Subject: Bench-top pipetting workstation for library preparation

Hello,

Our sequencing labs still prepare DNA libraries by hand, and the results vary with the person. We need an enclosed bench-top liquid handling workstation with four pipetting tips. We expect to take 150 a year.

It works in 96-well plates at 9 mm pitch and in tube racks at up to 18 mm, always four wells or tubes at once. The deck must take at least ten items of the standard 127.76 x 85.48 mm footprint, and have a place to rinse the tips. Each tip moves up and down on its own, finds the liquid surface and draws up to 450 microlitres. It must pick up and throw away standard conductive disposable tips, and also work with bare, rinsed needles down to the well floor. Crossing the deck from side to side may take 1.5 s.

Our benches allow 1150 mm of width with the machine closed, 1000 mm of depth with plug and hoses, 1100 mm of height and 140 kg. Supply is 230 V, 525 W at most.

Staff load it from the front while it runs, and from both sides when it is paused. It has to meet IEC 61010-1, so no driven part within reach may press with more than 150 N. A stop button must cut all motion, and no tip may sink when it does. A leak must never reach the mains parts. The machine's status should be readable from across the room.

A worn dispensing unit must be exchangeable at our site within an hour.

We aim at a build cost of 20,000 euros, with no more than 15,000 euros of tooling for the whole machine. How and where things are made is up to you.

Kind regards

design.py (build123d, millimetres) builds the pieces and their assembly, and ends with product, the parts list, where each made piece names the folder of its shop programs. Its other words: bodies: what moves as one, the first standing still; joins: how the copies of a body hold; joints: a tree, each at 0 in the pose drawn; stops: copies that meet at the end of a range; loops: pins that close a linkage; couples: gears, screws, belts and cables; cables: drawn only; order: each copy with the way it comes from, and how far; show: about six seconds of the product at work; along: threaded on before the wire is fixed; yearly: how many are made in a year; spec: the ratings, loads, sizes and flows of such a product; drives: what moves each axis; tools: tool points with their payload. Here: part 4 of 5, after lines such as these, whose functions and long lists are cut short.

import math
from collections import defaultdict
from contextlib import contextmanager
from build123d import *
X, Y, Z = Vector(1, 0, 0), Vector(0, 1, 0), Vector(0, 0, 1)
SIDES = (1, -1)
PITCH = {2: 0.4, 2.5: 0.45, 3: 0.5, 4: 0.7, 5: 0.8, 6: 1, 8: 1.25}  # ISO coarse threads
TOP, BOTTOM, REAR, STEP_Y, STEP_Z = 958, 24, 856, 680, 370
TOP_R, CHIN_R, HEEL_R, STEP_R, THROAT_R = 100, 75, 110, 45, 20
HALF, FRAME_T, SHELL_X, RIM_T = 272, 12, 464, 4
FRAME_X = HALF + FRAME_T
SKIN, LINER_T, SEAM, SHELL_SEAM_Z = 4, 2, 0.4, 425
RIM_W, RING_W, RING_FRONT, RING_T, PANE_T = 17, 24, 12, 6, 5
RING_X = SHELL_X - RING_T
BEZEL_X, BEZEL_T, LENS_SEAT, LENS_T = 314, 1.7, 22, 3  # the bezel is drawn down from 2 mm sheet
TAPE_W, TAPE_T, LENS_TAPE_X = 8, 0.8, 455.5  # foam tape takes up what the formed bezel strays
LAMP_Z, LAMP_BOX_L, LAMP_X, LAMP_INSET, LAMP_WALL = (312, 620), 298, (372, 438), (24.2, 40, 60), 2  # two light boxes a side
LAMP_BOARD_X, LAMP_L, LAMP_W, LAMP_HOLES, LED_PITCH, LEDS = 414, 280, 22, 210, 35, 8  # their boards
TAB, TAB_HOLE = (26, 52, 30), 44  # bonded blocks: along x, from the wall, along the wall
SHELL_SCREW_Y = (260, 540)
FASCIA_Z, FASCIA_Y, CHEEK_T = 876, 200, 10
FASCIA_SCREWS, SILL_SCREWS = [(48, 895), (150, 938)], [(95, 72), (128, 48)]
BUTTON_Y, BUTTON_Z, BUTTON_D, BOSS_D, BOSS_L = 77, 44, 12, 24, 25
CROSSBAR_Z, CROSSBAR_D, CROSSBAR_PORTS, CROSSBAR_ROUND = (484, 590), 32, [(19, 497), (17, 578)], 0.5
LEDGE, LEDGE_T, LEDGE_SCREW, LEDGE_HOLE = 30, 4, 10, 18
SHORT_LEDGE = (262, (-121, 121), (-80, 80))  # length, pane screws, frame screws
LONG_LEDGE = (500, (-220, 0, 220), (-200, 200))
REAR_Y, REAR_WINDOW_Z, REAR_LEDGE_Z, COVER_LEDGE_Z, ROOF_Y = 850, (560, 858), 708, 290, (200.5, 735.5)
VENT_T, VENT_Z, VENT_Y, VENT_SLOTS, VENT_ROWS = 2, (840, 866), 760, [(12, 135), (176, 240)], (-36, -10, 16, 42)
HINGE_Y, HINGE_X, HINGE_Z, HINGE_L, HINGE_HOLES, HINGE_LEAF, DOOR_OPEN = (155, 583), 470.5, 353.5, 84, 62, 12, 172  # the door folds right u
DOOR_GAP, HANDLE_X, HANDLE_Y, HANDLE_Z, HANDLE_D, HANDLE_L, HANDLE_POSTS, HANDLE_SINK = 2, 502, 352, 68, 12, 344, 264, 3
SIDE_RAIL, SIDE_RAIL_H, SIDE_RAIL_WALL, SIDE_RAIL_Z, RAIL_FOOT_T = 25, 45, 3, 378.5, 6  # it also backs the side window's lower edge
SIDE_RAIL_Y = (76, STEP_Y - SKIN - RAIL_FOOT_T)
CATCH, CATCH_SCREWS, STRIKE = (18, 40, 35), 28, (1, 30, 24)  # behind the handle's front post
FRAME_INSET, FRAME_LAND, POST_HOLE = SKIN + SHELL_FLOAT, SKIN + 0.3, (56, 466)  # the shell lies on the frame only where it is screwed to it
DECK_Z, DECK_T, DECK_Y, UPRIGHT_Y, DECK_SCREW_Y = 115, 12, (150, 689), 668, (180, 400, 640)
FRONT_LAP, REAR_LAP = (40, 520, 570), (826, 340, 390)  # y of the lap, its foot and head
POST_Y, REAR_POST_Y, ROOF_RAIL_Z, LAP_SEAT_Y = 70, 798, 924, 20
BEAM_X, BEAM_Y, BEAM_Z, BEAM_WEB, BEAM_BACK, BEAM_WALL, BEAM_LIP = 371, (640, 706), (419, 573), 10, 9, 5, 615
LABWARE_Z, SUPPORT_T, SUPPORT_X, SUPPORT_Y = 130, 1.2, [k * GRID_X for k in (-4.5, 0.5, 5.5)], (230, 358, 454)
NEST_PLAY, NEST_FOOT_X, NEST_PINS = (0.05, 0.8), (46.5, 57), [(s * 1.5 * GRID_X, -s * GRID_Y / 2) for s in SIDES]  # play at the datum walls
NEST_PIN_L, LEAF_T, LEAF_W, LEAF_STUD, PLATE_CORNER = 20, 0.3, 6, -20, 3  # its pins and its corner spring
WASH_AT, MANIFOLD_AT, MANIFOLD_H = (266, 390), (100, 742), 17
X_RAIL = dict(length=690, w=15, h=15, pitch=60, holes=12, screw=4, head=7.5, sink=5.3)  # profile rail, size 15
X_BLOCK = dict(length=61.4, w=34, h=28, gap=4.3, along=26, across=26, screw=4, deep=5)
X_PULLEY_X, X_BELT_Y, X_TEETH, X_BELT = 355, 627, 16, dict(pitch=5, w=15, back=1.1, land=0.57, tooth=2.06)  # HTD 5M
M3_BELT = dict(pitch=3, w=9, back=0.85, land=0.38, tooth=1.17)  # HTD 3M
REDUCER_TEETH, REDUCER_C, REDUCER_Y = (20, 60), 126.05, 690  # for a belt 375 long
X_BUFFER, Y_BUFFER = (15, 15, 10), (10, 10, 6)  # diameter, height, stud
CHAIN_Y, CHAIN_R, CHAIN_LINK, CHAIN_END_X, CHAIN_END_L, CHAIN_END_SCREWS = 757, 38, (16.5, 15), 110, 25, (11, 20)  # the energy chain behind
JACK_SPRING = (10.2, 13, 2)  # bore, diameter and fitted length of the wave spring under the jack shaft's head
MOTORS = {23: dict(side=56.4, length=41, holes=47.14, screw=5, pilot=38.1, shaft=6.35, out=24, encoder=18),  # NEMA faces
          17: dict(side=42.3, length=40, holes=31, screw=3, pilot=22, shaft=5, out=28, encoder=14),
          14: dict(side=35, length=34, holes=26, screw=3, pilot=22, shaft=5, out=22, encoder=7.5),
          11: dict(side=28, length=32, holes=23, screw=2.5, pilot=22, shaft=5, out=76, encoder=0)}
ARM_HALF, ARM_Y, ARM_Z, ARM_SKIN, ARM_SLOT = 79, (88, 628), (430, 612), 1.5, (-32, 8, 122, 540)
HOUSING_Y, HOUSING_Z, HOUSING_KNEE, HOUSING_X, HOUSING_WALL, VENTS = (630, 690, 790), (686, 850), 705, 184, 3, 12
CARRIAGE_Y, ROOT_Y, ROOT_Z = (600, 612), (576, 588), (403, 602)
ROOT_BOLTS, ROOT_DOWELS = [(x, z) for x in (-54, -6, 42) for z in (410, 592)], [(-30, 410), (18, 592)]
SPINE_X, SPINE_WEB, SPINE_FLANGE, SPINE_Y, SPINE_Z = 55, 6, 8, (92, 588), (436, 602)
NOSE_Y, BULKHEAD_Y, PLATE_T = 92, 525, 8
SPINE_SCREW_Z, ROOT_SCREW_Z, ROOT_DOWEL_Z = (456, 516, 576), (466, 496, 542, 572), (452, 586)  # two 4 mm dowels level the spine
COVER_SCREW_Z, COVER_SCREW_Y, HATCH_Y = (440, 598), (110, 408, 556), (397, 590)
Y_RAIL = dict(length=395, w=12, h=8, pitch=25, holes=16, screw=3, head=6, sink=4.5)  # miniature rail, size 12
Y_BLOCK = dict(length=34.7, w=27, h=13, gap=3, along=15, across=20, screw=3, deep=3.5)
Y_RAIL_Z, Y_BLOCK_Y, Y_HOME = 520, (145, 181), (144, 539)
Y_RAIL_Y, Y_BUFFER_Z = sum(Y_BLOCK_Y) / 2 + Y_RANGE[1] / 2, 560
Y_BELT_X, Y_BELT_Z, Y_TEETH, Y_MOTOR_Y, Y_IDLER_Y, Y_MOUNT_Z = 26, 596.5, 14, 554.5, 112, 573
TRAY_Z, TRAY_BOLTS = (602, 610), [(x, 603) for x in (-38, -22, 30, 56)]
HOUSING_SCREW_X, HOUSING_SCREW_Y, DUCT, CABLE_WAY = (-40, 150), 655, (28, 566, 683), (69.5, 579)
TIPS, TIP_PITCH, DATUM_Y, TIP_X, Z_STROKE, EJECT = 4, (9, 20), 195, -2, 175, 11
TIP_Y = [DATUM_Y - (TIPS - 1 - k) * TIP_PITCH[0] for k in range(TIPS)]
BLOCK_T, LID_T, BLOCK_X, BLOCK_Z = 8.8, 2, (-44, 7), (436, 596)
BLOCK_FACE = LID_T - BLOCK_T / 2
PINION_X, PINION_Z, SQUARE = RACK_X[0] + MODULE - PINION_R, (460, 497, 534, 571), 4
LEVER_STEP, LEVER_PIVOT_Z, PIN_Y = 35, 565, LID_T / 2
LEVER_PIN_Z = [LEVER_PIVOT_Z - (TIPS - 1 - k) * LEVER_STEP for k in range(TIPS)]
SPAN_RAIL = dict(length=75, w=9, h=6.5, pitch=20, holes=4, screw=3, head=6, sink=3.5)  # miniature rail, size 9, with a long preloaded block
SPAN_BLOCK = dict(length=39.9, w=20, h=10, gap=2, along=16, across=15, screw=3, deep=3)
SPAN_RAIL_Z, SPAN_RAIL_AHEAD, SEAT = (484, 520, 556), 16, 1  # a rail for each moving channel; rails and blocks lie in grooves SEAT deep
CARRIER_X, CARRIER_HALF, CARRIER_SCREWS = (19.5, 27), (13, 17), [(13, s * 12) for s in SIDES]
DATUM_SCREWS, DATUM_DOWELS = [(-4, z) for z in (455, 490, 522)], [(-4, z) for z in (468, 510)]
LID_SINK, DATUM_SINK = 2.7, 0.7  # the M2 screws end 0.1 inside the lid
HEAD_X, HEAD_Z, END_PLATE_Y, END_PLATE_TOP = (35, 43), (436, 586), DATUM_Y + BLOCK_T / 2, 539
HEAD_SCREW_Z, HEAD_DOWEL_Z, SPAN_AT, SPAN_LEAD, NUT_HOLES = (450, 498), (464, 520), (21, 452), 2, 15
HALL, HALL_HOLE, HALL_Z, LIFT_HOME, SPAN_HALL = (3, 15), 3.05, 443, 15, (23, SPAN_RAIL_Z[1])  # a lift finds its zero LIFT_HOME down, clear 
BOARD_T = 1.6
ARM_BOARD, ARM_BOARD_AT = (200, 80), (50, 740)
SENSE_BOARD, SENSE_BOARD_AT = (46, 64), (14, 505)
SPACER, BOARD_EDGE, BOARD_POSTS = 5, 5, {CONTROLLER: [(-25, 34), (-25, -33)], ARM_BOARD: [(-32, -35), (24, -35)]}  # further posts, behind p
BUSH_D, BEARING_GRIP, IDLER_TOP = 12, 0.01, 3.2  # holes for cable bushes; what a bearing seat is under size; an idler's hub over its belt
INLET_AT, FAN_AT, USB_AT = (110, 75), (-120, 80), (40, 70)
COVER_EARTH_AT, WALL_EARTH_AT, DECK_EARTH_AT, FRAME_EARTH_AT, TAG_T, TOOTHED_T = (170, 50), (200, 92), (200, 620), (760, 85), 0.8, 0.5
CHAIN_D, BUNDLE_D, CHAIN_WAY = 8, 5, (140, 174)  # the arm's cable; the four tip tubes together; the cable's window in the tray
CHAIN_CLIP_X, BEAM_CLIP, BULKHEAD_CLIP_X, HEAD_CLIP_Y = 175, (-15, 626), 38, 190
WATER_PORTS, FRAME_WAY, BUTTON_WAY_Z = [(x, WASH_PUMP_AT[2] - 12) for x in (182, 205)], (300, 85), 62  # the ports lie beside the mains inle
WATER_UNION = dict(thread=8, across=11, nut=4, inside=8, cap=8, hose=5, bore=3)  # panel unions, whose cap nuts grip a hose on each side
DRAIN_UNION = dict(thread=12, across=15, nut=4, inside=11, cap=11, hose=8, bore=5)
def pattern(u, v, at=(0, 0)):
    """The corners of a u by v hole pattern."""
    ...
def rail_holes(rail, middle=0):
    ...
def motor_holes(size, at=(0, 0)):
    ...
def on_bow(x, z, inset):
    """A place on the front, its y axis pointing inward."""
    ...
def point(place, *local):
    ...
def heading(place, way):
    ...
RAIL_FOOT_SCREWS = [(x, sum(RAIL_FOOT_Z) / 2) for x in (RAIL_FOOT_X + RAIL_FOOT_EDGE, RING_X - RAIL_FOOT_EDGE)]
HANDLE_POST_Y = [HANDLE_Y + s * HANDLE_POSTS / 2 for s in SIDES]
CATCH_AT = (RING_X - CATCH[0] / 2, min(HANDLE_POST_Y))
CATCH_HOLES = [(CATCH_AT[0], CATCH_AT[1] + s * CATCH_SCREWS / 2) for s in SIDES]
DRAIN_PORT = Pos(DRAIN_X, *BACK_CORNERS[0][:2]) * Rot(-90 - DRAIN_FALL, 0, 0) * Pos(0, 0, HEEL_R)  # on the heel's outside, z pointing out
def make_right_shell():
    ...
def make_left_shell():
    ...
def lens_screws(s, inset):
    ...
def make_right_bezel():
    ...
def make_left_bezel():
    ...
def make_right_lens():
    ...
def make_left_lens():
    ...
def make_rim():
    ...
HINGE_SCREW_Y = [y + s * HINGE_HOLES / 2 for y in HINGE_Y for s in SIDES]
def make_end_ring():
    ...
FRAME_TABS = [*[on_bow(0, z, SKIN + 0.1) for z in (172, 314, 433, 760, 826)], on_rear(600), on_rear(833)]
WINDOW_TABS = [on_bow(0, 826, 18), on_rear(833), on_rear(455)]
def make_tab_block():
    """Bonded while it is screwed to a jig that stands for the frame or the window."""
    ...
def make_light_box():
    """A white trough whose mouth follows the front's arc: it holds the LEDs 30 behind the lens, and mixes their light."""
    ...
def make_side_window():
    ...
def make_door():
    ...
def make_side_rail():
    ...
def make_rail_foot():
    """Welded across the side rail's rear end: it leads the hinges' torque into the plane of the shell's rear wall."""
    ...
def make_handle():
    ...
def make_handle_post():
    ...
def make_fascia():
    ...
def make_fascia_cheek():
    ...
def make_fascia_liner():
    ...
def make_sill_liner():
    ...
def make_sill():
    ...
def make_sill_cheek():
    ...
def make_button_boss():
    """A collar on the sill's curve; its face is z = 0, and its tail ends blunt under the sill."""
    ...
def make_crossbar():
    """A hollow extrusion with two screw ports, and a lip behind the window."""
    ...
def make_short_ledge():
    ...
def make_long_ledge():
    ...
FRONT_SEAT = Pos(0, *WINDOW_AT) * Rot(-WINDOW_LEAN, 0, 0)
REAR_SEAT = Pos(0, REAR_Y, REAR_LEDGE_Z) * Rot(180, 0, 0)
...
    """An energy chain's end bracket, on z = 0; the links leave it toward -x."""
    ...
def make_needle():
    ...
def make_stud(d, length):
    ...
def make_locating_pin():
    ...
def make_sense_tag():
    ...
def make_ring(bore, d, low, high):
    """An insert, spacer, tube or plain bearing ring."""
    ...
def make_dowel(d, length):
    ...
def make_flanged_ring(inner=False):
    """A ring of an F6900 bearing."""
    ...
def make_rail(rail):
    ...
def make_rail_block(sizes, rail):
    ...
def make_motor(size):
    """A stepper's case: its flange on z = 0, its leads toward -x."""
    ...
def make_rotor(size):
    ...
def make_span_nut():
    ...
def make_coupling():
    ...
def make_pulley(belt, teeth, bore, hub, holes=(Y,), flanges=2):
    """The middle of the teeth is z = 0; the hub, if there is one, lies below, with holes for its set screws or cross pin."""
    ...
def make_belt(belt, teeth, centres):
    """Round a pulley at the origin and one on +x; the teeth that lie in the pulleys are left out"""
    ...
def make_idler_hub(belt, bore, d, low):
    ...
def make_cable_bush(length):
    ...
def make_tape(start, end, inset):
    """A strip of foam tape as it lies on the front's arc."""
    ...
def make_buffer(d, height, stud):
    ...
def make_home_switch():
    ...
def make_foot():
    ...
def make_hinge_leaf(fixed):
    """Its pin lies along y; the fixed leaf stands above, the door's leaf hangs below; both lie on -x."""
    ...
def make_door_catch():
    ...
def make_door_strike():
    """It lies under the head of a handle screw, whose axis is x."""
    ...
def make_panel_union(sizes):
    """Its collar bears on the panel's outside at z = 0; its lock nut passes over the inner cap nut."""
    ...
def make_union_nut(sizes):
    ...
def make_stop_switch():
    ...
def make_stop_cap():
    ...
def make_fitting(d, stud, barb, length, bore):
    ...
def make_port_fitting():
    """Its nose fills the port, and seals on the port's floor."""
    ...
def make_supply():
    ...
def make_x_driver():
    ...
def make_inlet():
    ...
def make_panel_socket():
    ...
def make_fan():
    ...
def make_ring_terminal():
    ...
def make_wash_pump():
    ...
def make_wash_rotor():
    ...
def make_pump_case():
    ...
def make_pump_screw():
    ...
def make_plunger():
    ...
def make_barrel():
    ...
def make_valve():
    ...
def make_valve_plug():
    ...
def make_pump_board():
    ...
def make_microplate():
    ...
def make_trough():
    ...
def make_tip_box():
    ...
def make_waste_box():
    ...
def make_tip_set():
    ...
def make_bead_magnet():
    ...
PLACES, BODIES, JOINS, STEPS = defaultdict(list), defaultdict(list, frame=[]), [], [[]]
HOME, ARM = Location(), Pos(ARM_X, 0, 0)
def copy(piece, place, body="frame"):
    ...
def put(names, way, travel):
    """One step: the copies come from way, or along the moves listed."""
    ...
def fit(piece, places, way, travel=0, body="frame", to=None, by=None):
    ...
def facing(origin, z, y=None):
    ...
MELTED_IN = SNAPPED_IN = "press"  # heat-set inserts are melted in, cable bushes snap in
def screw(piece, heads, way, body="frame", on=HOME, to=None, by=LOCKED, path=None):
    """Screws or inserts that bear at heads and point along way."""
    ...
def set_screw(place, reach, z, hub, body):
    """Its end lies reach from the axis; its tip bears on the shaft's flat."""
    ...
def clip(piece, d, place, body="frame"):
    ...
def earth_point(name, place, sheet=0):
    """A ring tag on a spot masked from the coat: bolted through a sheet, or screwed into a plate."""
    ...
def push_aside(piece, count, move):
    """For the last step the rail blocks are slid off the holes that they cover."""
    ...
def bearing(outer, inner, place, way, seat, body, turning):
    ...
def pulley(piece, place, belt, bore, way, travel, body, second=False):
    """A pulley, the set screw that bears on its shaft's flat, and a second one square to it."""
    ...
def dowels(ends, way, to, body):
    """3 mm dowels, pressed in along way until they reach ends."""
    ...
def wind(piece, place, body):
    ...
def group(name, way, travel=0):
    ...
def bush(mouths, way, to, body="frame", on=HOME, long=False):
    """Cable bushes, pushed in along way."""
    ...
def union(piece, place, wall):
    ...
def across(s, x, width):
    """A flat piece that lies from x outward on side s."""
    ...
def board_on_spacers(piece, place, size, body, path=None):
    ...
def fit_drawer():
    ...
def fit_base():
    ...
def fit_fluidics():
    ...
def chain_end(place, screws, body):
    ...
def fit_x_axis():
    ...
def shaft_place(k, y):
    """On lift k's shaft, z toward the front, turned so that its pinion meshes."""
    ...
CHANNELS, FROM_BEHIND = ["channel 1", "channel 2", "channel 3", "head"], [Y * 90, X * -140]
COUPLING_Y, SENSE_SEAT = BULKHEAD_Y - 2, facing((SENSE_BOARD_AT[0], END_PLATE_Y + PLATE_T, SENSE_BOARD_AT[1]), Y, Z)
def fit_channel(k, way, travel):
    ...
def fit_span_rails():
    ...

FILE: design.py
def fit_head():
    rear, back = END_PLATE_Y, END_PLATE_Y + PLATE_T
    with group("head plate", -X, 140):
        plate = fit("Head plate", ARM, -X, 10, "head")
        fit("ISO2338 4x20", ARM * facing((HEAD_X[1], *SPAN_STOP), -X), -X, 12, "head", plate, "press")
        clip("Tube clip", BUNDLE_D, ARM * facing((HEAD_CLIP_X, HEAD_CLIP_Y, HEAD_Z[0]), -Z, X), "head")
    screw("ISO4762 M3x6", [(HEAD_X[0] + 4, y, z) for y, z in block_screws(Y_BLOCK, Y_BLOCK_Y, [Y_RAIL_Z])], X, "head", ARM)
    fit("Y belt clamp", ARM, Z, 30, "head")
    screw("ISO4762 M3x10", [(x, y, HEAD_Z[1] + 5) for x, y in Y_CLAMP_SCREWS], -Z, "head", ARM)
    fit_span_rails()
    for k, z in enumerate(SPAN_RAIL_Z):
        fit_channel(k, -X, 100)
        screw("ISO4762 M2.5x6", [(x, TIP_Y[k] + BLOCK_T / 2 - LID_SINK, z + v) for x, v in CARRIER_SCREWS], -Y, CHANNELS[k], ARM, path=FROM_BEHIND)
    with group("datum channel", FROM_BEHIND):
        plate = fit("Rear end plate", ARM * Pos(0, rear, 0), Y, 10, "head")
        dowels([(x, rear + 4, z) for x, z in END_DOWELS], Y, plate, "head")
        fit("Hall switch", ARM * facing((SPAN_HALL[0], TIP_Y[1] + CARRIER_HALF[0] + 3, SPAN_HALL[1]), Y), Y, 20, "head", plate, "glue")
        place = ARM * facing((SPAN_AT[0], back, SPAN_AT[1]), -Y, X)
        put([copy("Span motor", place, "head"), copy("Span screw", place, "span rotor"), copy("Span nut", ARM * facing((SPAN_AT[0], TIP_Y[0] + BLOCK_FACE, SPAN_AT[1]), Y, Z), CHANNELS[0])], Y, 90)
        screw("ISO4762 M2.5x12", [(x, rear, z) for x, z in motor_holes(11, SPAN_AT)], Y, "head", ARM)
        fit_channel(TIPS - 1, -Y, 90)
        screw("ISO4762 M2x16", [(x, back - DATUM_SINK, z) for x, z in DATUM_SCREWS], -Y, "head", ARM)
    screw("ISO4762 M3x16", [(HEAD_MID, back, z) for z in HEAD_SCREW_Z], -Y, "head", ARM, path=FROM_BEHIND)
    board_on_spacers("Sense board", ARM * SENSE_SEAT, SENSE_BOARD, "head", FROM_BEHIND)
    screw("ISO4762 M2.5x6", [(SPAN_AT[0], TIP_Y[0] - BLOCK_T / 2, SPAN_AT[1] + s * NUT_HOLES / 2) for s in SIDES], Y, CHANNELS[0], ARM)
    fit("Span lever", ARM * Pos(LEVER_X, DATUM_Y + PIN_Y, LEVER_PIVOT_Z) * Rot(-LEVER_ANGLES[0], 0, 0), -X, 10, "lever")
    for k in range(TIPS):
        fit("Lever pin", ARM * facing((LEVER_X - LEVER_T - 0.2, TIP_Y[k] + PIN_Y, LEVER_PIN_Z[k]), -X), -X, 14, CHANNELS[k], f"Channel block-{k + 1}", "press")


def fit_arm():
    web = SPINE_X + SPINE_WEB
    with group("root plate", -Y, 30):
        root = fit("Root plate", ARM, -Y, 10, "arm")
        fit("ISO2338 4x16", [ARM * facing((web, sum(ROOT_Y) / 2, z), -X) for z in ROOT_DOWEL_Z], X, 14, "arm", root, "press")
    screw("ISO4762 M6x25", [(x, ROOT_Y[0], z) for x, z in ROOT_BOLTS], Y, "arm", ARM)
    fit("Spine", ARM, X, 30, "arm")
    bush([(SPINE_X + SPINE_WEB, y, z) for y, z in SPINE_CABLES], -X, "Spine-1", "arm", ARM)
    bush([(*CABLE_WAY, SPINE_Z[1])], -Z, "Spine-1", "arm", ARM)
    screw("ISO4762 M5x16", [(web, sum(ROOT_Y) / 2, z) for z in ROOT_SCREW_Z], -X, "arm", ARM)
    dowels([(SPINE_X + 5.5, y, z) for y, z in RAIL_DOWELS], X, "Spine-1", "arm")
    put([copy("Y rail", ARM * facing((SPINE_X, Y_RAIL_Y, Y_RAIL_Z), -X, Z), "arm"), *[copy("Y block", ARM * facing((SPINE_X, y, Y_RAIL_Z), -X, Z), "head") for y in Y_BLOCK_Y]], -X, 140)
    for holes in (rail_holes(Y_RAIL, Y_RAIL_Y)[4:], rail_holes(Y_RAIL, Y_RAIL_Y)[:4]):
        screw("ISO4762 M3x8", [(SPINE_X - Y_RAIL["h"] + Y_RAIL["sink"], y, Y_RAIL_Z) for y in holes], X, "arm", ARM)
    push_aside("Y block", 2, Y * 200)
    fit("Flex shelf", ARM, -X, 140, "arm")
    screw("ISO7380 M3x6", [(SPINE_X - 2, y, z) for y, z in FLEX_SCREWS], X, "arm", ARM)
    fit("Home switch", ARM * facing((SPINE_X, *Y_HOME), -X, -Z), -X, 20, "arm")
    screw("ISO7380 M3x12", [(SPINE_X - 7, *Y_HOME)], X, "arm", ARM)
    with group("Y motor", -X, 140):
        place = ARM * Pos(Y_BELT_X, Y_MOTOR_Y, Y_MOUNT_Z)
        fit("Y motor mount", ARM, Z, 10, "arm")
        put([copy("Y motor", place, "arm"), copy("Y rotor", place, "y rotor")], -Z, 40)
        screw("ISO4762 M3x12", [(x, y, PLATE_T) for x, y in motor_holes(17)], -Z, "arm", place)
        pulley("Y pulley", place * Pos(0, 0, Y_BELT_Z - Y_MOUNT_Z), M3_BELT, 5, Z, 30, "y rotor")
    screw("ISO4762 M4x12", [(web, y, z) for y, z in Y_MOUNT_SCREWS], -X, "arm", ARM)
    with group("lift motors", -X, 140):
        fit("Bulkhead", ARM, -Y, 10, "arm")
        fit("Y buffer", ARM * facing((HEAD_MID, BULKHEAD_Y, Y_BUFFER_Z), -Y), -Y, 20, "arm")
        clip("Tube clip", BUNDLE_D, ARM * facing((BULKHEAD_CLIP_X, BULKHEAD_Y + PLATE_T / 2, SPINE_Z[0]), -Z, X), "arm")
        for k, z in enumerate(PINION_Z):
            rotor, place = f"lift rotor {k + 1}", shaft_place(k, COUPLING_Y)
            put([copy("Lift motor", ARM * facing((PINION_X, BULKHEAD_Y + PLATE_T, z), -Y, Z), "arm"), copy("Lift rotor", shaft_place(k, BULKHEAD_Y + PLATE_T), rotor)], Y, 30)
            screw("ISO4762 M3x12", [(u, BULKHEAD_Y, v) for u, v in motor_holes(14, (PINION_X, z))], Y, "arm", ARM)
            set_screw(place, 6, COUPLING_SCREWS[0], fit("Coupling", place, -Y, 20, rotor), rotor)
    dowels([(SPINE_X - 4, *PLATE_DOWELS[1])], -X, "Spine-1", "arm")
    screw("ISO4762 M4x16", [(web, y, z) for y, z in SPINE_PLATE_SCREWS[3:]], -X, "arm", ARM)
    fit_head()
    for k in range(TIPS):
        rotor, place = f"lift rotor {k + 1}", shaft_place(k, NOSE_Y + PLATE_T + 8)
        fit("Square shaft", shaft_place(k, COUPLING_Y - SHAFT_END), -Y, SHAFT_L, rotor)
        set_screw(shaft_place(k, COUPLING_Y), 6, COUPLING_SCREWS[1], f"Coupling-{k + 1}", rotor)
        set_screw(place, 6, 3.5, fit("Journal", place, -Y, 20, rotor), rotor)
    with group("nose", [Y * -12, Z * 240]):
        nose = fit("Nose plate", ARM, -Y, 10, "arm")
        for k, z in enumerate(PINION_Z):
            bearing("Bearing 688 outer", "Bearing 688 inner", ARM * facing((PINION_X, NOSE_Y + PLATE_T, z), -Y), Y, nose, "arm", f"lift rotor {k + 1}")
        fit("Y buffer", ARM * facing((HEAD_MID, NOSE_Y + PLATE_T, Y_BUFFER_Z), Y), Y, 20, "arm")
        fit("Idler bracket", ARM, Y, 10, "arm")
        screw("ISO7380 M3x16", [(x, NOSE_Y, z) for x, z in IDLER_SCREWS], Y, "arm", ARM)
        place = ARM * Pos(Y_BELT_X, Y_IDLER_Y, Y_BELT_Z)
        put([copy("Y idler hub", place, "arm"), copy("Y idler", place, "y idler")], Z, 20)
        screw("ISO4762 M4x30", [(0, 0, M3_BELT["w"] / 2 + IDLER_TOP)], -Z, "arm", place)
        fit("ISO10511 M4", ARM * facing((Y_BELT_X, Y_IDLER_Y, IDLER_SCREWS[0][1] - 4), -Z), -Z, 8, "arm")
    dowels([(SPINE_X - 4, *PLATE_DOWELS[0])], -X, "Spine-1", "arm")
    screw("ISO4762 M4x16", [(web, y, z) for y, z in SPINE_PLATE_SCREWS[:3]], -X, "arm", ARM)
    wind("Y belt", ARM * Pos(Y_BELT_X, Y_MOTOR_Y, Y_BELT_Z) * Rot(0, 0, -90), "arm")
    screw("TAPPING 2.9x9.5", Y_JAW_SCREWS, -X, "head", ARM)
    with group("tray", Z, 30):
        fit("Tray", ARM, Z, 10, "arm")
        chain_end(ARM * Pos(CHAIN_END_X, CHAIN_Y, TRAY_Z[0]) * Rot(180, 0, 0), "ISO7380 M3x6", "arm")
    screw("ISO4762 M4x16", [(x, y, TRAY_Z[1] - 4.2) for x, y in TRAY_BOLTS], -Z, "arm", ARM)
    board_on_spacers("Arm board", ARM * Pos(*ARM_BOARD_AT, TRAY_Z[1]), ARM_BOARD, "arm")
    fit("Arm cover", ARM, Z, 360, "arm")
    fit("Arm panel", ARM, -X, 20, "arm")
    fit("Hatch", ARM * Pos(ARM_HALF, 0, 0), X, 20, "arm")
    screw("ISO7380 M3x8", [(ARM_HALF + ARM_SKIN * (y > HATCH_Y[0]), y, z) for y in COVER_SCREW_Y for z in COVER_SCREW_Z], -X, "arm", ARM)
    screw("ISO7380 M3x8", [(-ARM_HALF, y + PLATE_T / 2, z) for y in (NOSE_Y, BULKHEAD_Y) for z in SIDE_SCREW_Z], X, "arm", ARM)
    with group("housing", Z, 60):
        hood = fit("Housing", ARM, Z, 10, "arm")
        for piece, x, way in (("Left cheek", -ARM_HALF, -X), ("Step cheek", ARM_HALF - HOUSING_WALL, -Z), ("Right cheek", HOUSING_X - HOUSING_WALL, X)):
            fit(piece, ARM * Pos(x, 0, 0), way, 260, "arm", hood, "glue")
        fit("Duct", ARM, -Y, 20, "arm", hood, "glue")
    screw("ISO7380 M3x8", [(x, HOUSING_Y[2], sum(TRAY_Z) / 2) for x in HOUSING_SCREW_X], -Y, "arm", ARM)
    screw("ISO7380 M3x8", [(ARM_HALF, HOUSING_SCREW_Y, sum(TRAY_Z) / 2)], -X, "arm", ARM)


def fit_rear_cover():
    face = REAR_Y + 1.5
    with group("rear cover", Y, 60):
        fit("Rear cover", Pos(0, REAR_Y, 0), Y, 10)
        fit("Mains inlet", facing((INLET_AT[0], face, INLET_AT[1]), Y, Z), Y, 30)
        fit("USB socket", facing((USB_AT[0], face, USB_AT[1]), Y, Z), Y, 30)
        fit("USB nut", facing((USB_AT[0], REAR_Y, USB_AT[1]), -Y, Z), -Y, 30)
        for x, z in WATER_PORTS:
            union("Water union", facing((x, face, z), Y, Z), face - REAR_Y)
        earth_point("rear cover", facing((COVER_EARTH_AT[0], REAR_Y, COVER_EARTH_AT[1]), -Y, Z), 1.5)
        spots = [(INLET_AT[0], INLET_AT[1] + s * 20) for s in SIDES]
        screw("ISO7380 M3x8", [(x, face + 3, z) for x, z in spots], -Y)
        fit("Fan", facing((FAN_AT[0], REAR_Y, FAN_AT[1]), -Y, Z), -Y, 20)
        screw("ISO7380 M3x20", [(x, face, z) for x, z in pattern(50, 50, FAN_AT)], -Y)
        fit("ISO4032 M3", [facing((x, REAR_Y, z), -Y) for x, z in spots] + [facing((x, REAR_Y - 15, z), -Y) for x, z in pattern(50, 50, FAN_AT)], -Y, 8)
    screw("ISO7380 M4x6", pane_screws(LONG_LEDGE, -1.5), Y, on=COVER_SEAT)


def fit_trim(skin, cheek, liner, holes, way):
    """The fascia or the sill, with its bonded cheeks."""
    with group(skin.lower(), way, 120):
        name = fit(skin, HOME, way, 10)
        fit(liner, HOME, -way, 20, to=name, by="glue")
        for s in SIDES:
            end = fit(cheek, across(s, HALF - CHEEK_T, CHEEK_T), s * X, 20, to=name, by="glue")
            screw("INSERT M4x8", [(s * HALF, y, z) for y, z in holes], -s * X, to=end, by=MELTED_IN)
        if skin == "Sill":
            place = facing((0, BUTTON_Y, BUTTON_Z), -Y, Z)
            with group("stop button", -Y, 50):
                fit("Button boss", place, -Y, 10, to=name, by="glue")
                fit("Stop nut", place * Pos(0, 0, -4), Y, 30)
                put([copy("Stop switch", place), copy("Stop cap", place)], -Y, 20)
    for s in SIDES:
        screw("ISO4762 M4x20", [(s * FRAME_X, y, z) for y, z in holes], -s * X)


def fit_hood():
    for s in SIDES:
        fit("Hood frame", across(s, HALF, FRAME_T), s * X, 140)
        for lap, y, way in ((FRONT_LAP, LAP_SEAT_Y, Y), (REAR_LAP, REAR - FRAME_INSET, -Y)):
            screw("ISO4762 M5x35", lap_screws(lap, y), way, on=across(s, HALF, FRAME_T))
    for seat, sizes in SEATS:
        for s in SIDES:
            fit("Short ledge" if sizes is SHORT_LEDGE else "Long ledge", seat * Pos(s * HALF, 0, 0) * Rot(0, 180 * (s > 0), 0), heading(seat, -Y), 40)
            screw("ISO7380 M4x12", [(s * (HALF - LEDGE_T), LEDGE_HOLE, z) for z in sizes[2]], s * X, on=seat, path=[X * -s * 45, heading(seat, -Y) * 60])
    fit("Crossbar", HOME, -Y, 50)
    for s in SIDES:
        screw("ISO4762 M5x25", [(s * FRAME_X, y, z) for y, z in CROSSBAR_PORTS], -s * X)
    fit_trim("Sill", "Sill cheek", "Sill liner", SILL_SCREWS, -Y)
    fit_trim("Fascia", "Fascia cheek", "Fascia liner", FASCIA_SCREWS, Vector(0, -1, 1).normalized())
    fit("Vent panel", HOME, Vector(0, 1, 1).normalized(), 60)
    for s in SIDES:
        screw("ISO7380 M4x12", [p + X * s * (HALF - VENT_T) for p in VENT_SCREWS], s * X, path=[X * -s * 50, Y * -200, Z * 120])
    fit_drawer()
    fit_rear_cover()


def fit_panes():
    for piece, seat, sizes in (("Front window", FRONT_SEAT, SHORT_LEDGE), ("Rear window", REAR_SEAT, SHORT_LEDGE), ("Roof", ROOF_SEAT, LONG_LEDGE)):
        fit(piece, seat, heading(seat, -Y), 30)
        screw("ISO7380 M4x10", pane_screws(sizes, -PANE_T), Y, on=seat)


def fit_tab(s, x, tab, face, way, to):
    name = fit("Tab block", across(s, x, TAB[0]) * tab, way, 40, to=to, by="glue")
    screw("INSERT M4x8", [point(tab, s * (x + face * TAB[0]), TAB_HOLE, 0)], s * (1 - 2 * face) * X, to=name, by=MELTED_IN)


def light_place(s, z):
    """The back of a light board."""
    return on_bow(0, z, 0) * facing((s * LAMP_BOARD_X, LAMP_INSET[2] - LAMP_WALL - SPACER, 0), -Y, Z)

def fit_end(s, hand):
    door, out = f"{hand.lower()} door", s * X
    with group(f"{hand.lower()} end", out, 220):
        shell = fit(f"{hand} shell", HOME, out, 10)
        if s > 0:
            union("Drain union", DRAIN_PORT, HEEL_R - math.sqrt((HEEL_R - SKIN) ** 2 - DRAIN_UNION["across"] ** 2 / 4))  # the nut's edges bear on the curve
        tape = fit("Bezel tape", across(s, BEZEL_X, TAPE_W), Y, 30, to=shell, by="glue")
        bezel = fit(f"{hand} bezel", HOME, [Y * 30, out * 200], to=tape, by="glue")
        fit("Lens tape", across(s, LENS_TAPE_X, TAPE_W), -Y, 40, to=bezel, by="glue")
        fit(f"{hand} lens", HOME, -Y, 40)
        for place in lens_screws(s, LENS_SEAT):
            screw("ISO7380 M3x10", [(0, -LENS_T - TAPE_T, 0)], Y, on=place)
            fit("ISO4032 M3", place * facing((0, BEZEL_T + 0.01, 0), Y), heading(place, Y), 8)
        for tab in FRAME_TABS:
            fit_tab(s, FRAME_X, tab, 0, -out, shell)
        with group(f"{hand.lower()} ring", out, 50):
            ring = fit("End ring", across(s, RING_X, RING_T), out, 10)
            for tab in WINDOW_TABS:
                fit_tab(s, RING_X - TAB[0], tab, 1, -out, ring)
        JOINS.append([ring, shell, "glue"])
        for n, z in enumerate(LAMP_Z, 1):
            with group(f"{hand.lower()} light {n}", Y, 60):
                fit("Light box", on_bow(0, z, 0) * Rot(0, 180 * (s < 0), 0), Y, 10, to=ring, by="glue")
                place, holes = light_place(s, z), [(0, u * LAMP_HOLES / 2) for u in SIDES]
                fit("Spacer", [place * Pos(x, y, -SPACER) for x, y in holes], heading(place, Z), 40)
                fit("Light board", place, heading(place, Z), 40)
                screw("ISO7380 M3x12", [(x, y, BOARD_T) for x, y in holes], -Z, on=place)
                fit("ISO4032 M3", [place * facing((x, y, -SPACER - LAMP_WALL), -Z) for x, y in holes], heading(place, -Z), 8)
        fit("Rim", across(s, SHELL_X, RIM_T), out, 20, to=ring, by="glue")
        fit("Door catch", Pos(s * CATCH_AT[0], CATCH_AT[1], BOTTOM + SKIN), [Z * 30, out * 50])
        screw("ISO7380 M4x10", [(s * x, y, BOTTOM) for x, y in CATCH_HOLES], Z)
        with group(f"{hand.lower()} rail", -out, 200):
            rail = fit("Side rail", Pos(s * (RING_X - SIDE_RAIL / 2), 0, SIDE_RAIL_Z), -out, 10)
            fit("Rail foot", Pos(0, SIDE_RAIL_Y[1] + RAIL_FOOT_T * (s < 0), 0) * Rot(0, 0, 180 * (s < 0)), Y, 10, to=rail, by="weld")  # a TIG fillet on three sides
        fit("Wide washer", [facing((s * x, STEP_Y, z), Y) for x, z in RAIL_FOOT_SCREWS], Y, 8)
        screw("ISO7380 M4x12", [(s * x, STEP_Y + 1, z) for x, z in RAIL_FOOT_SCREWS], -Y)
        with group(door, out, 30):
            leaf = fit("Door", across(s, SHELL_X - PANE_T, PANE_T), out, 10, door)
            fit("Door strike", across(s, RING_X, STRIKE[0]) * Pos(0, CATCH_AT[1], HANDLE_Z), -out, 10, door, leaf, "glue")  # its tape only keeps it from turning
            fit("Handle post", [facing((s * SHELL_X, y, HANDLE_Z), out) for y in HANDLE_POST_Y], out, 10, door)
            fit("Handle", facing((s * HANDLE_X, HANDLE_Y, HANDLE_Z), -out, Y), out, 10, door)
            fit("ISO7089 M4", facing((s * (SHELL_X - PANE_T), HANDLE_POST_Y[0], HANDLE_Z), -out), -out, 8, door)
            screw("ISO7380 M4x45", [(s * (SHELL_X - PANE_T - t), y, HANDLE_Z) for y, t in zip(HANDLE_POST_Y, (0.8, STRIKE[0]))], out, door)
            for y in HINGE_Y:
                place = Pos(s * HINGE_X, y, HINGE_Z) * Rot(0, 0, 180 * (s < 0))
                put([copy("Hinge", place), copy("Hinge leaf", place, door)], out, 20)
            screw("ISO7380 M4x16", [(s * (SHELL_X + 5), y, HINGE_Z - HINGE_LEAF) for y in HINGE_SCREW_Y], -out, door)
            for piece, x in (("ISO7089 M4", 0), ("ISO10511 M4", 0.8)):
                fit(piece, [facing((s * (SHELL_X - PANE_T - x), y, HINGE_Z - HINGE_LEAF), -out) for y in HINGE_SCREW_Y], -out, 8, door)
        screw("ISO7380 M4x45", [(s * (SHELL_X + 5), y, HINGE_Z + HINGE_LEAF) for y in HINGE_SCREW_Y], -out)
        for piece, x in (("ISO7089 M4", 0), ("ISO10511 M4", 0.8)):
            fit(piece, [facing((s * (RING_X - SIDE_RAIL - x), y, HINGE_Z + HINGE_LEAF), -out) for y in HINGE_SCREW_Y], -out, 12)
        fit("Side window", across(s, RING_X, PANE_T), out, 20)
        screw("ISO7380 M4x12", [point(tab, s * (RING_X + PANE_T), TAB_HOLE, 0) for tab in WINDOW_TABS], -out)
    for tabs, way in ((FRAME_TABS[:5], -Y), (FRAME_TABS[5:], Y)):
        path = [out * -60, way * 160]
        fit("Wide washer", [facing(point(tab, s * HALF, TAB_HOLE, 0), -out) for tab in tabs], path)
        screw("ISO7380 M4x20", [point(tab, s * (HALF - 1), TAB_HOLE, 0) for tab in tabs], out, path=path)
    for z, way in ((TOP, -Z), (BOTTOM, Z)):
        screw("ISO7380 M4x12", [(s * (HALF + FRAME_T / 2), y, z) for y in SHELL_SCREW_Y], way)


def fit_labware():
    place = Pos(*WASH_AT, DECK_Z)
    with group("wash station", Z, 20):
        bowl = fit("Wash station", place, Z, 10)
        screw("ISO4026 M5x16", [(x, y, -6) for x, y in WASH_PINS], Z, on=place)
        fit("Drain fitting", place * facing(WASH_DRAIN, Y), Y, 12)
    JOINS.append([bowl, "Deck-1", "rests"])
    for column, row, nest, labware in ((0, 0, "Low support", "Trough"), (1, 0, "Tall support", "Microplate"), (0, 1, "Low support", "Blue tip box"),
                                       (1, 1, "Tall support", "Black tip box"), (2, 1, "Low support", "Waste box"), (0, 2, "Low support", None), (1, 2, "Low support", None)):
        place = Pos(SUPPORT_X[column], SUPPORT_Y[row], LABWARE_Z) * Rot(0, 0, 180 * (column == 2))  # turned, its spring clears the wash station
        foot, stud = place * Pos(0, 0, DECK_Z - LABWARE_Z), place * LEAF * facing((LEAF_STUD, 0, 0), -Z)
        with group(f"support {column + 1} {row + 1}", Z, 20):
            name = fit(nest, foot, Z, 10, to="Deck-1", by="rests")
            fit("STUD M3x6", [stud, *[place * facing((x, y, 0), -Z) for x, y in NEST_PINS]], Z, 8, to=name, by="press")
            fit("Locating pin", [place * facing((x, y, -SUPPORT_T), -Z) for x, y in NEST_PINS], -Z, 20)
            fit("Corner spring", foot * LEAF, -Z, 25)
            fit("ISO4032 M3", stud * Pos(0, 0, SUPPORT_T + LEAF_T), -Z, 12)
        if labware:
            name = fit(labware, place, Z, 40, to=name, by="rests")
        if labware and "tip" in labware:
            fit("Tip set", place, Z, 20, to=name, by="rests")
    place = Pos(SUPPORT_X[2], SUPPORT_Y[0], DECK_Z)
    fit("Microplate", place * Pos(0, 0, 25), Z, 20, to=fit("Bead magnet", place, Z, 20, to="Deck-1", by="rests"), by="rests")


fit_base()
fit_fluidics()
fit_x_axis()
fit_arm()
fit_labware()
fit_hood()
fit_end(1, "Right")
fit_end(-1, "Left")
fit_panes()


def copies(piece, shape):
    return [place * shape for place in PLACES[piece]]


if __name__ == "__main__":
    assembly = Compound(children=[
        *copies("Chassis", make_chassis()),  # Chassis
        *copies("Cable bush", make_cable_bush(8)),  # Cable bush
        *copies("Weld nut", make_nut(10, 17, 8)),  # Weld nut
        *copies("Foot", make_foot()),  # Foot
        *copies("Drawer", make_drawer()),  # Drawer
        *copies("Power supply", make_supply()),  # Power supply
        *copies("X driver", make_x_driver()),  # X driver
        *copies("Spacer", make_ring(3.2, 6, 0, SPACER)),  # Spacer
        *copies("Controller", make_controller()),  # Controller
        *copies("Toothed washer", make_ring(4.3, 8, 0, TOOTHED_T)),  # Toothed washer
        *copies("Earth terminal", make_ring_terminal()),  # Earth terminal
        *copies("Side frame", make_side_frame()),  # Side frame
        *copies("Long cable bush", make_cable_bush(12)),  # Long cable bush
        *copies("Pump wall", make_pump_wall()),  # Pump wall
        *copies("Deck seal", make_deck_seal()),  # Deck seal
        *copies("Deck", make_deck()),  # Deck
        *copies("Pump case", make_pump_case()),  # Pump case
        *copies("Pump board", make_pump_board()),  # Pump board
        *copies("Pump screw", make_pump_screw()),  # Pump screw
        *copies("Plunger", make_plunger()),  # Plunger
        *copies("Syringe barrel", make_barrel()),  # Syringe barrel
        *copies("Valve", make_valve()),  # Valve
        *copies("Valve plug", make_valve_plug()),  # Valve plug
        *copies("Plunger guard", make_plunger_guard()),  # Plunger guard
        *copies("Drip tray", make_drip_tray()),  # Drip tray
        *copies("Manifold", make_manifold()),  # Manifold
        *copies("Tube fitting", make_fitting(5, 4, 1.4, 12, 0.8)),  # Tube fitting
        *copies("Hose fitting", make_fitting(5, 4, 3.4, 12, 2.2)),  # Hose fitting
        *copies("Wash bracket", make_wash_bracket()),  # Wash bracket
        *copies("Wash pump", make_wash_pump()),  # Wash pump
        *copies("Wash rotor", make_wash_rotor()),  # Wash rotor
        *copies("Cable clip", make_p_clip(CHAIN_D)),  # Cable clip
        *copies("Beam", make_beam()),  # Beam
        *copies("Tube clip", make_p_clip(BUNDLE_D)),  # Tube clip
        *copies("X rail", make_rail(X_RAIL)),  # X rail
        *copies("X block", make_rail_block(X_BLOCK, X_RAIL)),  # X block
        *copies("X stop", make_x_stop()),  # X stop
        *copies("X buffer", make_buffer(*X_BUFFER)),  # X buffer
        *copies("Y buffer", make_buffer(*Y_BUFFER)),  # Y buffer
        *copies("Home switch", make_home_switch()),  # Home switch
        *copies("Flanged bearing outer", make_flanged_ring()),  # Flanged bearing outer
        *copies("Flanged bearing inner", make_flanged_ring(inner=True)),  # Flanged bearing inner
        *copies("Reducer pulley", make_pulley(M3_BELT, REDUCER_TEETH[1], 10, 20, (Y, -Y))),  # Reducer pulley
        *copies("Jack shaft", make_jack_shaft()),  # Jack shaft
        *copies("Wave spring", make_ring(*JACK_SPRING[:2], 0, JACK_SPRING[2])),  # Wave spring
        *copies("Cross pin", make_dowel(3.04, 20)),  # Cross pin
        *copies("X pulley", make_pulley(X_BELT, X_TEETH, 10, 20, (Y, -Y))),  # X pulley
        *copies("X motor plate", make_x_motor_plate()),  # X motor plate
        *copies("X motor", make_motor(23)),  # X motor
        *copies("X rotor", make_rotor(23)),  # X rotor
        *copies("X motor pulley", make_pulley(M3_BELT, REDUCER_TEETH[0], 6.35, 15, (Y, X), flanges=1)),  # X motor pulley
        *copies("Chain trough", make_chain_trough()),  # Chain trough
        *copies("Chain end", make_chain_end()),  # Chain end
        *copies("Reducer belt", make_belt(M3_BELT, REDUCER_TEETH, REDUCER_C)),  # Reducer belt
        *copies("X idler hub", make_idler_hub(X_BELT, 6.1, 12, X_BELT_Y - BEAM_Y[0])),  # X idler hub
        *copies("X idler", make_pulley(X_BELT, X_TEETH, 12.05, 0)),  # X idler
        *copies("X carriage", make_x_carriage()),  # X carriage
        *copies("X belt clamp", make_x_clamp()),  # X belt clamp
        *copies("X belt", make_belt(X_BELT, (X_TEETH, X_TEETH), 2 * X_PULLEY_X)),  # X belt
        *copies("Right cap", make_right_cap()),  # Right cap
        *copies("Left cap", make_left_cap()),  # Left cap
        *copies("Beam cover", make_beam_cover()),  # Beam cover
        *copies("Rub strip", make_rub_strip()),  # Rub strip
        *copies("Root plate", make_root_plate()),  # Root plate
        *copies("Spine", make_spine()),  # Spine
        *copies("Y rail", make_rail(Y_RAIL)),  # Y rail
        *copies("Y block", make_rail_block(Y_BLOCK, Y_RAIL)),  # Y block
        *copies("Flex shelf", make_flex_shelf()),  # Flex shelf
        *copies("Y motor mount", make_y_mount()),  # Y motor mount
        *copies("Y motor", make_motor(17)),  # Y motor
        *copies("Y rotor", make_rotor(17)),  # Y rotor
        *copies("Y pulley", make_pulley(M3_BELT, Y_TEETH, 5, 13)),  # Y pulley
        *copies("Bulkhead", make_bulkhead()),  # Bulkhead
        *copies("Lift motor", make_motor(14)),  # Lift motor
        *copies("Lift rotor", make_rotor(14)),  # Lift rotor
        *copies("Coupling", make_coupling()),  # Coupling
        *copies("Head plate", make_head_plate()),  # Head plate
        *copies("Sense board", make_sense_board()),  # Sense board
        *copies("Y belt clamp", make_y_clamp()),  # Y belt clamp
        *copies("Rear end plate", make_rear_end_plate()),  # Rear end plate
        *copies("Span rail", make_rail(SPAN_RAIL)),  # Span rail
        *copies("Span block", make_rail_block(SPAN_BLOCK, SPAN_RAIL)),  # Span block
        *copies("Channel carrier", make_channel_carrier()),  # Channel carrier
        *copies("Hall switch", make_dowel(*HALL)),  # Hall switch
        *copies("Span motor", make_motor(11)),  # Span motor
        *copies("Span screw", make_rotor(11)),  # Span screw
        *copies("Span nut", make_span_nut()),  # Span nut
        *copies("Channel block", make_channel_block()),  # Channel block
        *copies("Pinion", make_pinion()),  # Pinion
        *copies("Rack", make_rack()),  # Rack
        *copies("Stop pin", make_dowel(2.04, 16)),  # Stop pin
        *copies("Tip holder", make_tip_holder()),  # Tip holder
        *copies("Probe", make_probe()),  # Probe
        *copies("Liquid tube", make_needle()),  # Liquid tube
        *copies("Port fitting", make_port_fitting()),  # Port fitting
        *copies("Sense tag", make_sense_tag()),  # Sense tag
        *copies("Ejector bar", make_ejector_bar()),  # Ejector bar
        *copies("Ejector sleeve", make_ejector_sleeve()),  # Ejector sleeve
        *copies("Channel lid", make_channel_lid()),  # Channel lid
        *copies("Lead lid", make_lead_lid()),  # Lead lid
        *copies("Span lever", make_span_lever()),  # Span lever
        *copies("Lever pin", make_lever_pin()),  # Lever pin
        *copies("Square shaft", make_square_shaft()),  # Square shaft
        *copies("Journal", make_journal()),  # Journal
        *copies("Nose plate", make_nose_plate()),  # Nose plate
        *copies("Bearing 688 outer", make_ring(10.8, 16, 0, 5)),  # Bearing 688 outer
        *copies("Bearing 688 inner", make_ring(8, 10.6, 0, 5)),  # Bearing 688 inner
        *copies("Idler bracket", make_idler_bracket()),  # Idler bracket
        *copies("Y idler hub", make_idler_hub(M3_BELT, 4.1, 8, IDLER_SCREWS[0][1] + 4 - Y_BELT_Z)),  # Y idler hub
        *copies("Y idler", make_pulley(M3_BELT, Y_TEETH, 8.05, 0)),  # Y idler
        *copies("Y belt", make_belt(M3_BELT, (Y_TEETH, Y_TEETH), Y_MOTOR_Y - Y_IDLER_Y)),  # Y belt
        *copies("Tray", make_tray()),  # Tray
        *copies("Arm board", make_arm_board()),  # Arm board
        *copies("Arm cover", make_arm_cover()),  # Arm cover
        *copies("Arm panel", make_arm_panel()),  # Arm panel
        *copies("Hatch", make_hatch()),  # Hatch
        *copies("Housing", make_housing()),  # Housing
        *copies("Left cheek", make_left_cheek()),  # Left cheek
        *copies("Step cheek", make_step_cheek()),  # Step cheek
        *copies("Right cheek", make_right_cheek()),  # Right cheek
        *copies("Duct", make_duct()),  # Duct
        *copies("Wash station", make_wash_station()),  # Wash station
        *copies("Drain fitting", make_fitting(8, 10, 5.6, 18, 4)),  # Drain fitting
        *copies("Low support", make_low_support()),  # Low support
        *copies("Locating pin", make_locating_pin()),  # Locating pin
        *copies("Corner spring", make_corner_spring()),  # Corner spring
        *copies("Trough", make_trough()),  # Trough
        *copies("Tall support", make_tall_support()),  # Tall support
        *copies("Microplate", make_microplate()),  # Microplate
        *copies("Blue tip box", make_tip_box()),  # Blue tip box
        *copies("Tip set", make_tip_set()),  # Tip set
        *copies("Black tip box", make_tip_box()),  # Black tip box
        *copies("Waste box", make_waste_box()),  # Waste box
        *copies("Bead magnet", make_bead_magnet()),  # Bead magnet
        *copies("Hood frame", make_hood_frame()),  # Hood frame
        *copies("Short ledge", make_short_ledge()),  # Short ledge
        *copies("Long ledge", make_long_ledge()),  # Long ledge
        *copies("Crossbar", make_crossbar()),  # Crossbar
        *copies("Sill", make_sill()),  # Sill
        *copies("Sill liner", make_sill_liner()),  # Sill liner
        *copies("Sill cheek", make_sill_cheek()),  # Sill cheek
        *copies("Button boss", make_button_boss()),  # Button boss
        *copies("Stop nut", make_nut(BUTTON_D, 14, 2)),  # Stop nut
        *copies("Stop switch", make_stop_switch()),  # Stop switch
        *copies("Stop cap", make_stop_cap()),  # Stop cap
        *copies("Fascia", make_fascia()),  # Fascia
        *copies("Fascia liner", make_fascia_liner()),  # Fascia liner
        *copies("Fascia cheek", make_fascia_cheek()),  # Fascia cheek
        *copies("Vent panel", make_vent_panel()),  # Vent panel
        *copies("Rear cover", make_rear_cover()),  # Rear cover
        *copies("Mains inlet", make_inlet()),  # Mains inlet
        *copies("USB socket", make_panel_socket()),  # USB socket
        *copies("USB nut", make_nut(22, 26, 4)),  # USB nut
        *copies("Fan", make_fan()),  # Fan
        *copies("Water union", make_panel_union(WATER_UNION)),  # Water union
        *copies("Water union nut", make_union_nut(WATER_UNION)),  # Water union nut
        *copies("Right shell", make_right_shell()),  # Right shell
        *copies("Drain union", make_panel_union(DRAIN_UNION)),  # Drain union
        *copies("Drain union nut", make_union_nut(DRAIN_UNION)),  # Drain union nut
        *copies("Bezel tape", make_tape(-13.2, 6.3, SKIN)),  # Bezel tape
        *copies("Right bezel", make_right_bezel()),  # Right bezel
        *copies("Lens tape", make_tape(-10.8, 3.2, LENS_SEAT - TAPE_T)),  # Lens tape
        *copies("Right lens", make_right_lens()),  # Right lens
        *copies("Tab block", make_tab_block()),  # Tab block
        *copies("End ring", make_end_ring()),  # End ring
        *copies("Light box", make_light_box()),  # Light box
        *copies("Light board", make_light_board()),  # Light board
        *copies("Rim", make_rim()),  # Rim
        *copies("Door catch", make_door_catch()),  # Door catch
        *copies("Side rail", make_side_rail()),  # Side rail
        *copies("Rail foot", make_rail_foot()),  # Rail foot
        *copies("Door", make_door()),  # Door
        *copies("Door strike", make_door_strike()),  # Door strike
        *copies("Handle post", make_handle_post()),  # Handle post
        *copies("Handle", make_handle()),  # Handle
        *copies("Hinge", make_hinge_leaf(True)),  # Hinge
        *copies("Hinge leaf", make_hinge_leaf(False)),  # Hinge leaf
        *copies("Side window", make_side_window()),  # Side window
        *copies("Wide washer", make_ring(4.3, 12, 0, 1)),  # Wide washer
        *copies("Left shell", make_left_shell()),  # Left shell
        *copies("Left bezel", make_left_bezel()),  # Left bezel
        *copies("Left lens", make_left_lens()),  # Left lens
        *copies("Front window", make_front_window()),  # Front window
        *copies("Rear window", make_rear_window()),  # Rear window
        *copies("Roof", make_roof()),  # Roof
        *copies("INSERT M4x8", make_ring(4, 5, -8, 0)),  # INSERT M4x8
        *copies("ISO10511 M4", make_nut(4, 7, 3.2, 1.8)),  # ISO10511 M4
        *copies("ISO7040 M6", make_nut(6, 10, 5.2, 1.8)),  # ISO7040 M6
        *copies("ISO10642 M4x8", make_countersunk_screw(8)),  # ISO10642 M4x8
        *copies("ISO2338 2.5x10", make_dowel(2.5, 10)),  # ISO2338 2.5x10
        *copies("ISO2338 3x8", make_dowel(3, 8)),  # ISO2338 3x8
        *copies("ISO2338 4x16", make_dowel(4, 16)),  # ISO2338 4x16
        *copies("ISO2338 4x20", make_dowel(4, 20)),  # ISO2338 4x20
        *copies("ISO4026 M3x4", make_set_screw(3, 4)),  # ISO4026 M3x4
        *copies("ISO4026 M5x16", make_set_screw(5, 16)),  # ISO4026 M5x16
        *copies("ISO4032 M3", make_nut(3, 5.5, 2.4)),  # ISO4032 M3
        *copies("ISO4032 M4", make_nut(4, 7, 3.2)),  # ISO4032 M4
        *copies("ISO4035 M10", make_nut(10, 16, 5)),  # ISO4035 M10
        *copies("ISO4762 M2.5x12", make_cap_screw(2.5, 12)),  # ISO4762 M2.5x12
        *copies("ISO4762 M2.5x25", make_cap_screw(2.5, 25)),  # ISO4762 M2.5x25
        *copies("ISO4762 M2.5x6", make_cap_screw(2.5, 6)),  # ISO4762 M2.5x6
        *copies("ISO4762 M2x16", make_cap_screw(2, 16)),  # ISO4762 M2x16
        *copies("ISO4762 M2x6", make_cap_screw(2, 6)),  # ISO4762 M2x6
        *copies("ISO4762 M3x10", make_cap_screw(3, 10)),  # ISO4762 M3x10
        *copies("ISO4762 M3x12", make_cap_screw(3, 12)),  # ISO4762 M3x12
        *copies("ISO4762 M3x16", make_cap_screw(3, 16)),  # ISO4762 M3x16
        *copies("ISO4762 M3x30", make_cap_screw(3, 30)),  # ISO4762 M3x30
        *copies("ISO4762 M3x45", make_cap_screw(3, 45)),  # ISO4762 M3x45
        *copies("ISO4762 M3x6", make_cap_screw(3, 6)),  # ISO4762 M3x6
        *copies("ISO4762 M3x8", make_cap_screw(3, 8)),  # ISO4762 M3x8
        *copies("ISO4762 M4x12", make_cap_screw(4, 12)),  # ISO4762 M4x12
        *copies("ISO4762 M4x16", make_cap_screw(4, 16)),  # ISO4762 M4x16
        *copies("ISO4762 M4x20", make_cap_screw(4, 20)),  # ISO4762 M4x20
        *copies("ISO4762 M4x30", make_cap_screw(4, 30)),  # ISO4762 M4x30
        *copies("ISO4762 M4x45", make_cap_screw(4, 45)),  # ISO4762 M4x45
        *copies("ISO4762 M5x10", make_cap_screw(5, 10)),  # ISO4762 M5x10
        *copies("ISO4762 M5x16", make_cap_screw(5, 16)),  # ISO4762 M5x16
        *copies("ISO4762 M5x25", make_cap_screw(5, 25)),  # ISO4762 M5x25
        *copies("ISO4762 M5x35", make_cap_screw(5, 35)),  # ISO4762 M5x35
        *copies("ISO4762 M6x25", make_cap_screw(6, 25)),  # ISO4762 M6x25
        *copies("ISO4762 M6x45", make_cap_screw(6, 45)),  # ISO4762 M6x45
        *copies("ISO7089 M2.5", make_ring(2.7, 6, 0, 0.5)),  # ISO7089 M2.5
        *copies("ISO7089 M4", make_ring(4.3, 9, 0, 0.8)),  # ISO7089 M4
        *copies("ISO7089 M5", make_ring(5.3, 10, 0, 1)),  # ISO7089 M5
        *copies("ISO7089 M6", make_ring(6.4, 12, 0, 1.6)),  # ISO7089 M6
        *copies("ISO7380 M3x10", make_button_screw(3, 10)),  # ISO7380 M3x10
        *copies("ISO7380 M3x12", make_button_screw(3, 12)),  # ISO7380 M3x12
        *copies("ISO7380 M3x16", make_button_screw(3, 16)),  # ISO7380 M3x16
        *copies("ISO7380 M3x20", make_button_screw(3, 20)),  # ISO7380 M3x20
        *copies("ISO7380 M3x4", make_button_screw(3, 4)),  # ISO7380 M3x4
        *copies("ISO7380 M3x6", make_button_screw(3, 6)),  # ISO7380 M3x6
        *copies("ISO7380 M3x8", make_button_screw(3, 8)),  # ISO7380 M3x8
        *copies("ISO7380 M4x10", make_button_screw(4, 10)),  # ISO7380 M4x10
        *copies("ISO7380 M4x12", make_button_screw(4, 12)),  # ISO7380 M4x12
        *copies("ISO7380 M4x16", make_button_screw(4, 16)),  # ISO7380 M4x16
        *copies("ISO7380 M4x20", make_button_screw(4, 20)),  # ISO7380 M4x20
        *copies("ISO7380 M4x45", make_button_screw(4, 45)),  # ISO7380 M4x45
        *copies("ISO7380 M4x6", make_button_screw(4, 6)),  # ISO7380 M4x6
        *copies("ISO7380 M4x8", make_button_screw(4, 8)),  # ISO7380 M4x8
        *copies("ISO7380 M5x12", make_button_screw(5, 12)),  # ISO7380 M5x12
        *copies("MAGNET 3x2", make_dowel(3, 2)),  # MAGNET 3x2
        *copies("ORING 1.5x0.7", make_o_ring(1.5, 0.7)),  # ORING 1.5x0.7
        *copies("STUD M3x6", make_stud(3, 6)),  # STUD M3x6
        *copies("TAPPING 2.9x16", make_tapping_screw(16)),  # TAPPING 2.9x16
        *copies("TAPPING 2.9x9.5", make_tapping_screw(9.5)),  # TAPPING 2.9x9.5
    ])


# ---------------------------------------------------------------- product
def made(material, finish, *names):
    return {name: {"folder": name.lower().replace(" ", "_"), "material": material, "finish": finish} for name in names}


def unit(name, material, **parts):
    """The pieces of one bought unit: (finish, grams) or (finish, grams, threads) each."""
    return {piece.replace("_", " "): {"bought": name, "material": material, "finish": p[0], "grams": p[1], **({"threads": p[2]} if len(p) > 2 else {})} for piece, p in parts.items()}


def thread(d, points, z, male=False, pitch=None):
    return [{"male": male, "d": d, "pitch": pitch or PITCH[d], "from": [x, y, z[0]], "to": [x, y, z[1]]} for x, y in points]


def block_threads(sizes):
    return thread(sizes["screw"], pattern(sizes["along"], sizes["across"]), (sizes["h"], sizes["h"] - sizes["deep"]))


def motor_threads(size):
    return thread(MOTORS[size]["screw"], motor_holes(size), (0, -4.5))


def union_thread(sizes, nut=False):
    return thread(sizes["thread"], [(0, 0)], (0, sizes["nut"] if nut else -sizes["inside"]), not nut, 1)


def side_threads(bore, hub, *holes):
    """M3 holes for set screws: the way out and the height of each."""
    return [{"male": False, "d": 3, "pitch": 0.5, "from": list(way * hub / 2 + Z * z), "to": list(way * bore / 2 + Z * z)} for way, z in holes]


WHITE, WHITE_PLASTIC, BLACK_PLASTIC = "#e4e5e6 paint", "#e4e5e6 plastic", "#161616 plastic"
PIECES = {
    **made("ABS V0", WHITE_PLASTIC, "Right shell", "Left shell", "End ring", "Fascia", "Sill", "Fascia cheek", "Sill cheek", "Tab block",
           "Housing", "Left cheek", "Step cheek", "Right cheek", "Light box"),
    **made("ABS V0", BLACK_PLASTIC, "Right bezel", "Left bezel", "Rim", "Fascia liner", "Sill liner", "Rub strip"),
    **made("acrylic", "#b7e3a8 plastic", "Right lens", "Left lens"),
    **made("acrylic", "clear", "Front window", "Rear window", "Roof", "Side window", "Door", "Plunger guard"),
    **made("PA12", WHITE_PLASTIC, "Right cap", "Left cap", "Duct", "Button boss", "X belt clamp", "Y belt clamp", "Drip tray", "Flex shelf"),
    **made("aluminium 6061-T6", WHITE, "Side frame", "Hood frame", "Rail foot"),
    **made("aluminium 6063-T6", WHITE, "Crossbar", "Short ledge", "Long ledge", "Side rail", "Beam"),
    **made("aluminium 5052-H32", WHITE, "Vent panel", "Arm cover", "Arm panel", "Hatch", "Beam cover"),
    **made("steel DC01", WHITE, "Chassis", "Pump wall", "Wash bracket", "Rear cover", "Chain trough"),
    **made("mild steel S235", "zinc steel", "Drawer", "X motor plate"),
    **made("stainless spring steel 301", "stainless steel", "Corner spring"),
    **made("steel DC01", "#161616 paint", "Low support", "Tall support"),
    **made("aluminium 6061-T6", "#1a1a1a aluminium", "Deck", "Rack", "Handle", "Handle post", "Ejector bar", "Ejector sleeve"),
    **made("aluminium 6063-T6", "aluminium", "Spine"),
    **made("aluminium 6061-T6", "aluminium", "X carriage", "Root plate", "Nose plate", "Bulkhead", "Y motor mount", "Idler bracket", "Tray", "Head plate", "Rear end plate",
           "Channel carrier", "X stop"),
    **made("stainless steel 303", "stainless steel", "Jack shaft", "Square shaft", "Lever pin"),
    **made("stainless steel 304", "stainless steel", "Channel lid", "Lead lid"),
    **made("stainless steel 316", "stainless steel", "Probe"),
    **made("brass C360", "brass", "Pinion", "Journal", "Span lever"),
    **made("acetal (POM)", BLACK_PLASTIC, "Channel block", "Tip holder"),
    **made("acetal (POM)", "white plastic", "Wash station", "Manifold"),
    **made("foam", "dark grey rubber", "Deck seal"),
    **made("FR4", "green", "Controller", "Arm board", "Sense board", "Light board"),

    **unit("linear guide, size 15 rail 690 long with two sealed blocks", "bearing steel", X_rail=("ground steel", 1000), X_block=("ground steel", 180, block_threads(X_BLOCK))),
    **unit("miniature linear guide, size 12 rail 395 long with two blocks", "bearing steel", Y_rail=("ground steel", 257), Y_block=("ground steel", 34, block_threads(Y_BLOCK))),
    **unit("miniature linear guide, size 9 rail 75 long with a long preloaded block", "bearing steel", Span_rail=("ground steel", 28), Span_block=("ground steel", 26, block_threads(SPAN_BLOCK))),
    **unit("stepper motor 57 x 41 with encoder, 2.8 A, 0.6 N m", "steel", X_motor=("black paint", 420), X_rotor=("ground steel", 110)),
    **unit("stepper motor 42 x 40 with encoder, 1.5 A, 0.42 N m", "steel", Y_motor=("black paint", 240, motor_threads(17)), Y_rotor=("ground steel", 70)),
    **unit("stepper motor 35 x 34 with encoder, 1 A, 0.18 N m, detent 0.015 N m", "steel", Lift_motor=("black paint", 145, motor_threads(14)), Lift_rotor=("ground steel", 40)),
    **unit("stepper motor 28 x 32 with lead screw 5 x 2 and nut, 0.7 A, 0.06 N m", "steel", Span_motor=("black paint", 85, motor_threads(11)), Span_screw=("stainless steel", 35),
           Span_nut=("brass", 8, thread(2.5, [(0, s * NUT_HOLES / 2) for s in SIDES], (0, 4.5)))),
    **unit("toothed pulley 3M, 60 teeth, bore 10, hub drilled for a 3 mm pin", "aluminium", Reducer_pulley=("aluminium", 90)),
    **unit("toothed pulley 5M, 16 teeth, bore 10, hub drilled for a 3 mm pin", "steel", X_pulley=("blackened steel", 66)),
    **unit("toothed pulley 3M, 20 teeth, bore 6.35, one flange", "aluminium", X_motor_pulley=("aluminium", 11, side_threads(6.35, 15, (Y, hub_z(M3_BELT)), (X, hub_z(M3_BELT))))),
    **unit("toothed pulley 3M, 14 teeth, bore 5", "aluminium", Y_pulley=("aluminium", 6, side_threads(5, 13, (Y, hub_z(M3_BELT))))),
    **unit("flexible slit coupling 16 x 23, bores 5 and 5, 0.5 N m", "aluminium", Coupling=("aluminium", 10, side_threads(5, 16, *[(Y, z) for z in COUPLING_SCREWS]))),
    **unit("toothed idler 5M, 16 teeth, on ball bearings", "aluminium", X_idler=("aluminium", 16), X_idler_hub=("steel", 16)),
    **unit("toothed idler 3M, 14 teeth, on ball bearings", "aluminium", Y_idler=("aluminium", 3), Y_idler_hub=("steel", 4)),
    **unit("toothed belt 3M, 9 wide, 375 long", "rubber", Reducer_belt=("black rubber", 8)),
    **unit("toothed belt 5M, 15 wide, steel cords, 1500 long", "rubber", X_belt=("black rubber", 97)),
    **unit("toothed belt 3M, 9 wide, 927 long", "rubber", Y_belt=("black rubber", 21)),
    **unit("flanged ball bearing F6900-2RS", "bearing steel", Flanged_bearing_outer=("ground steel", 8), Flanged_bearing_inner=("ground steel", 3)),
    "Bearing 688 outer": {"bought": "BEARING 688"}, "Bearing 688 inner": {"bought": "BEARING 688"},
    **unit("cylindrical Hall switch 3 x 15, 3.3 V, open drain", "brass", Hall_switch=("nickel", 0.6)),
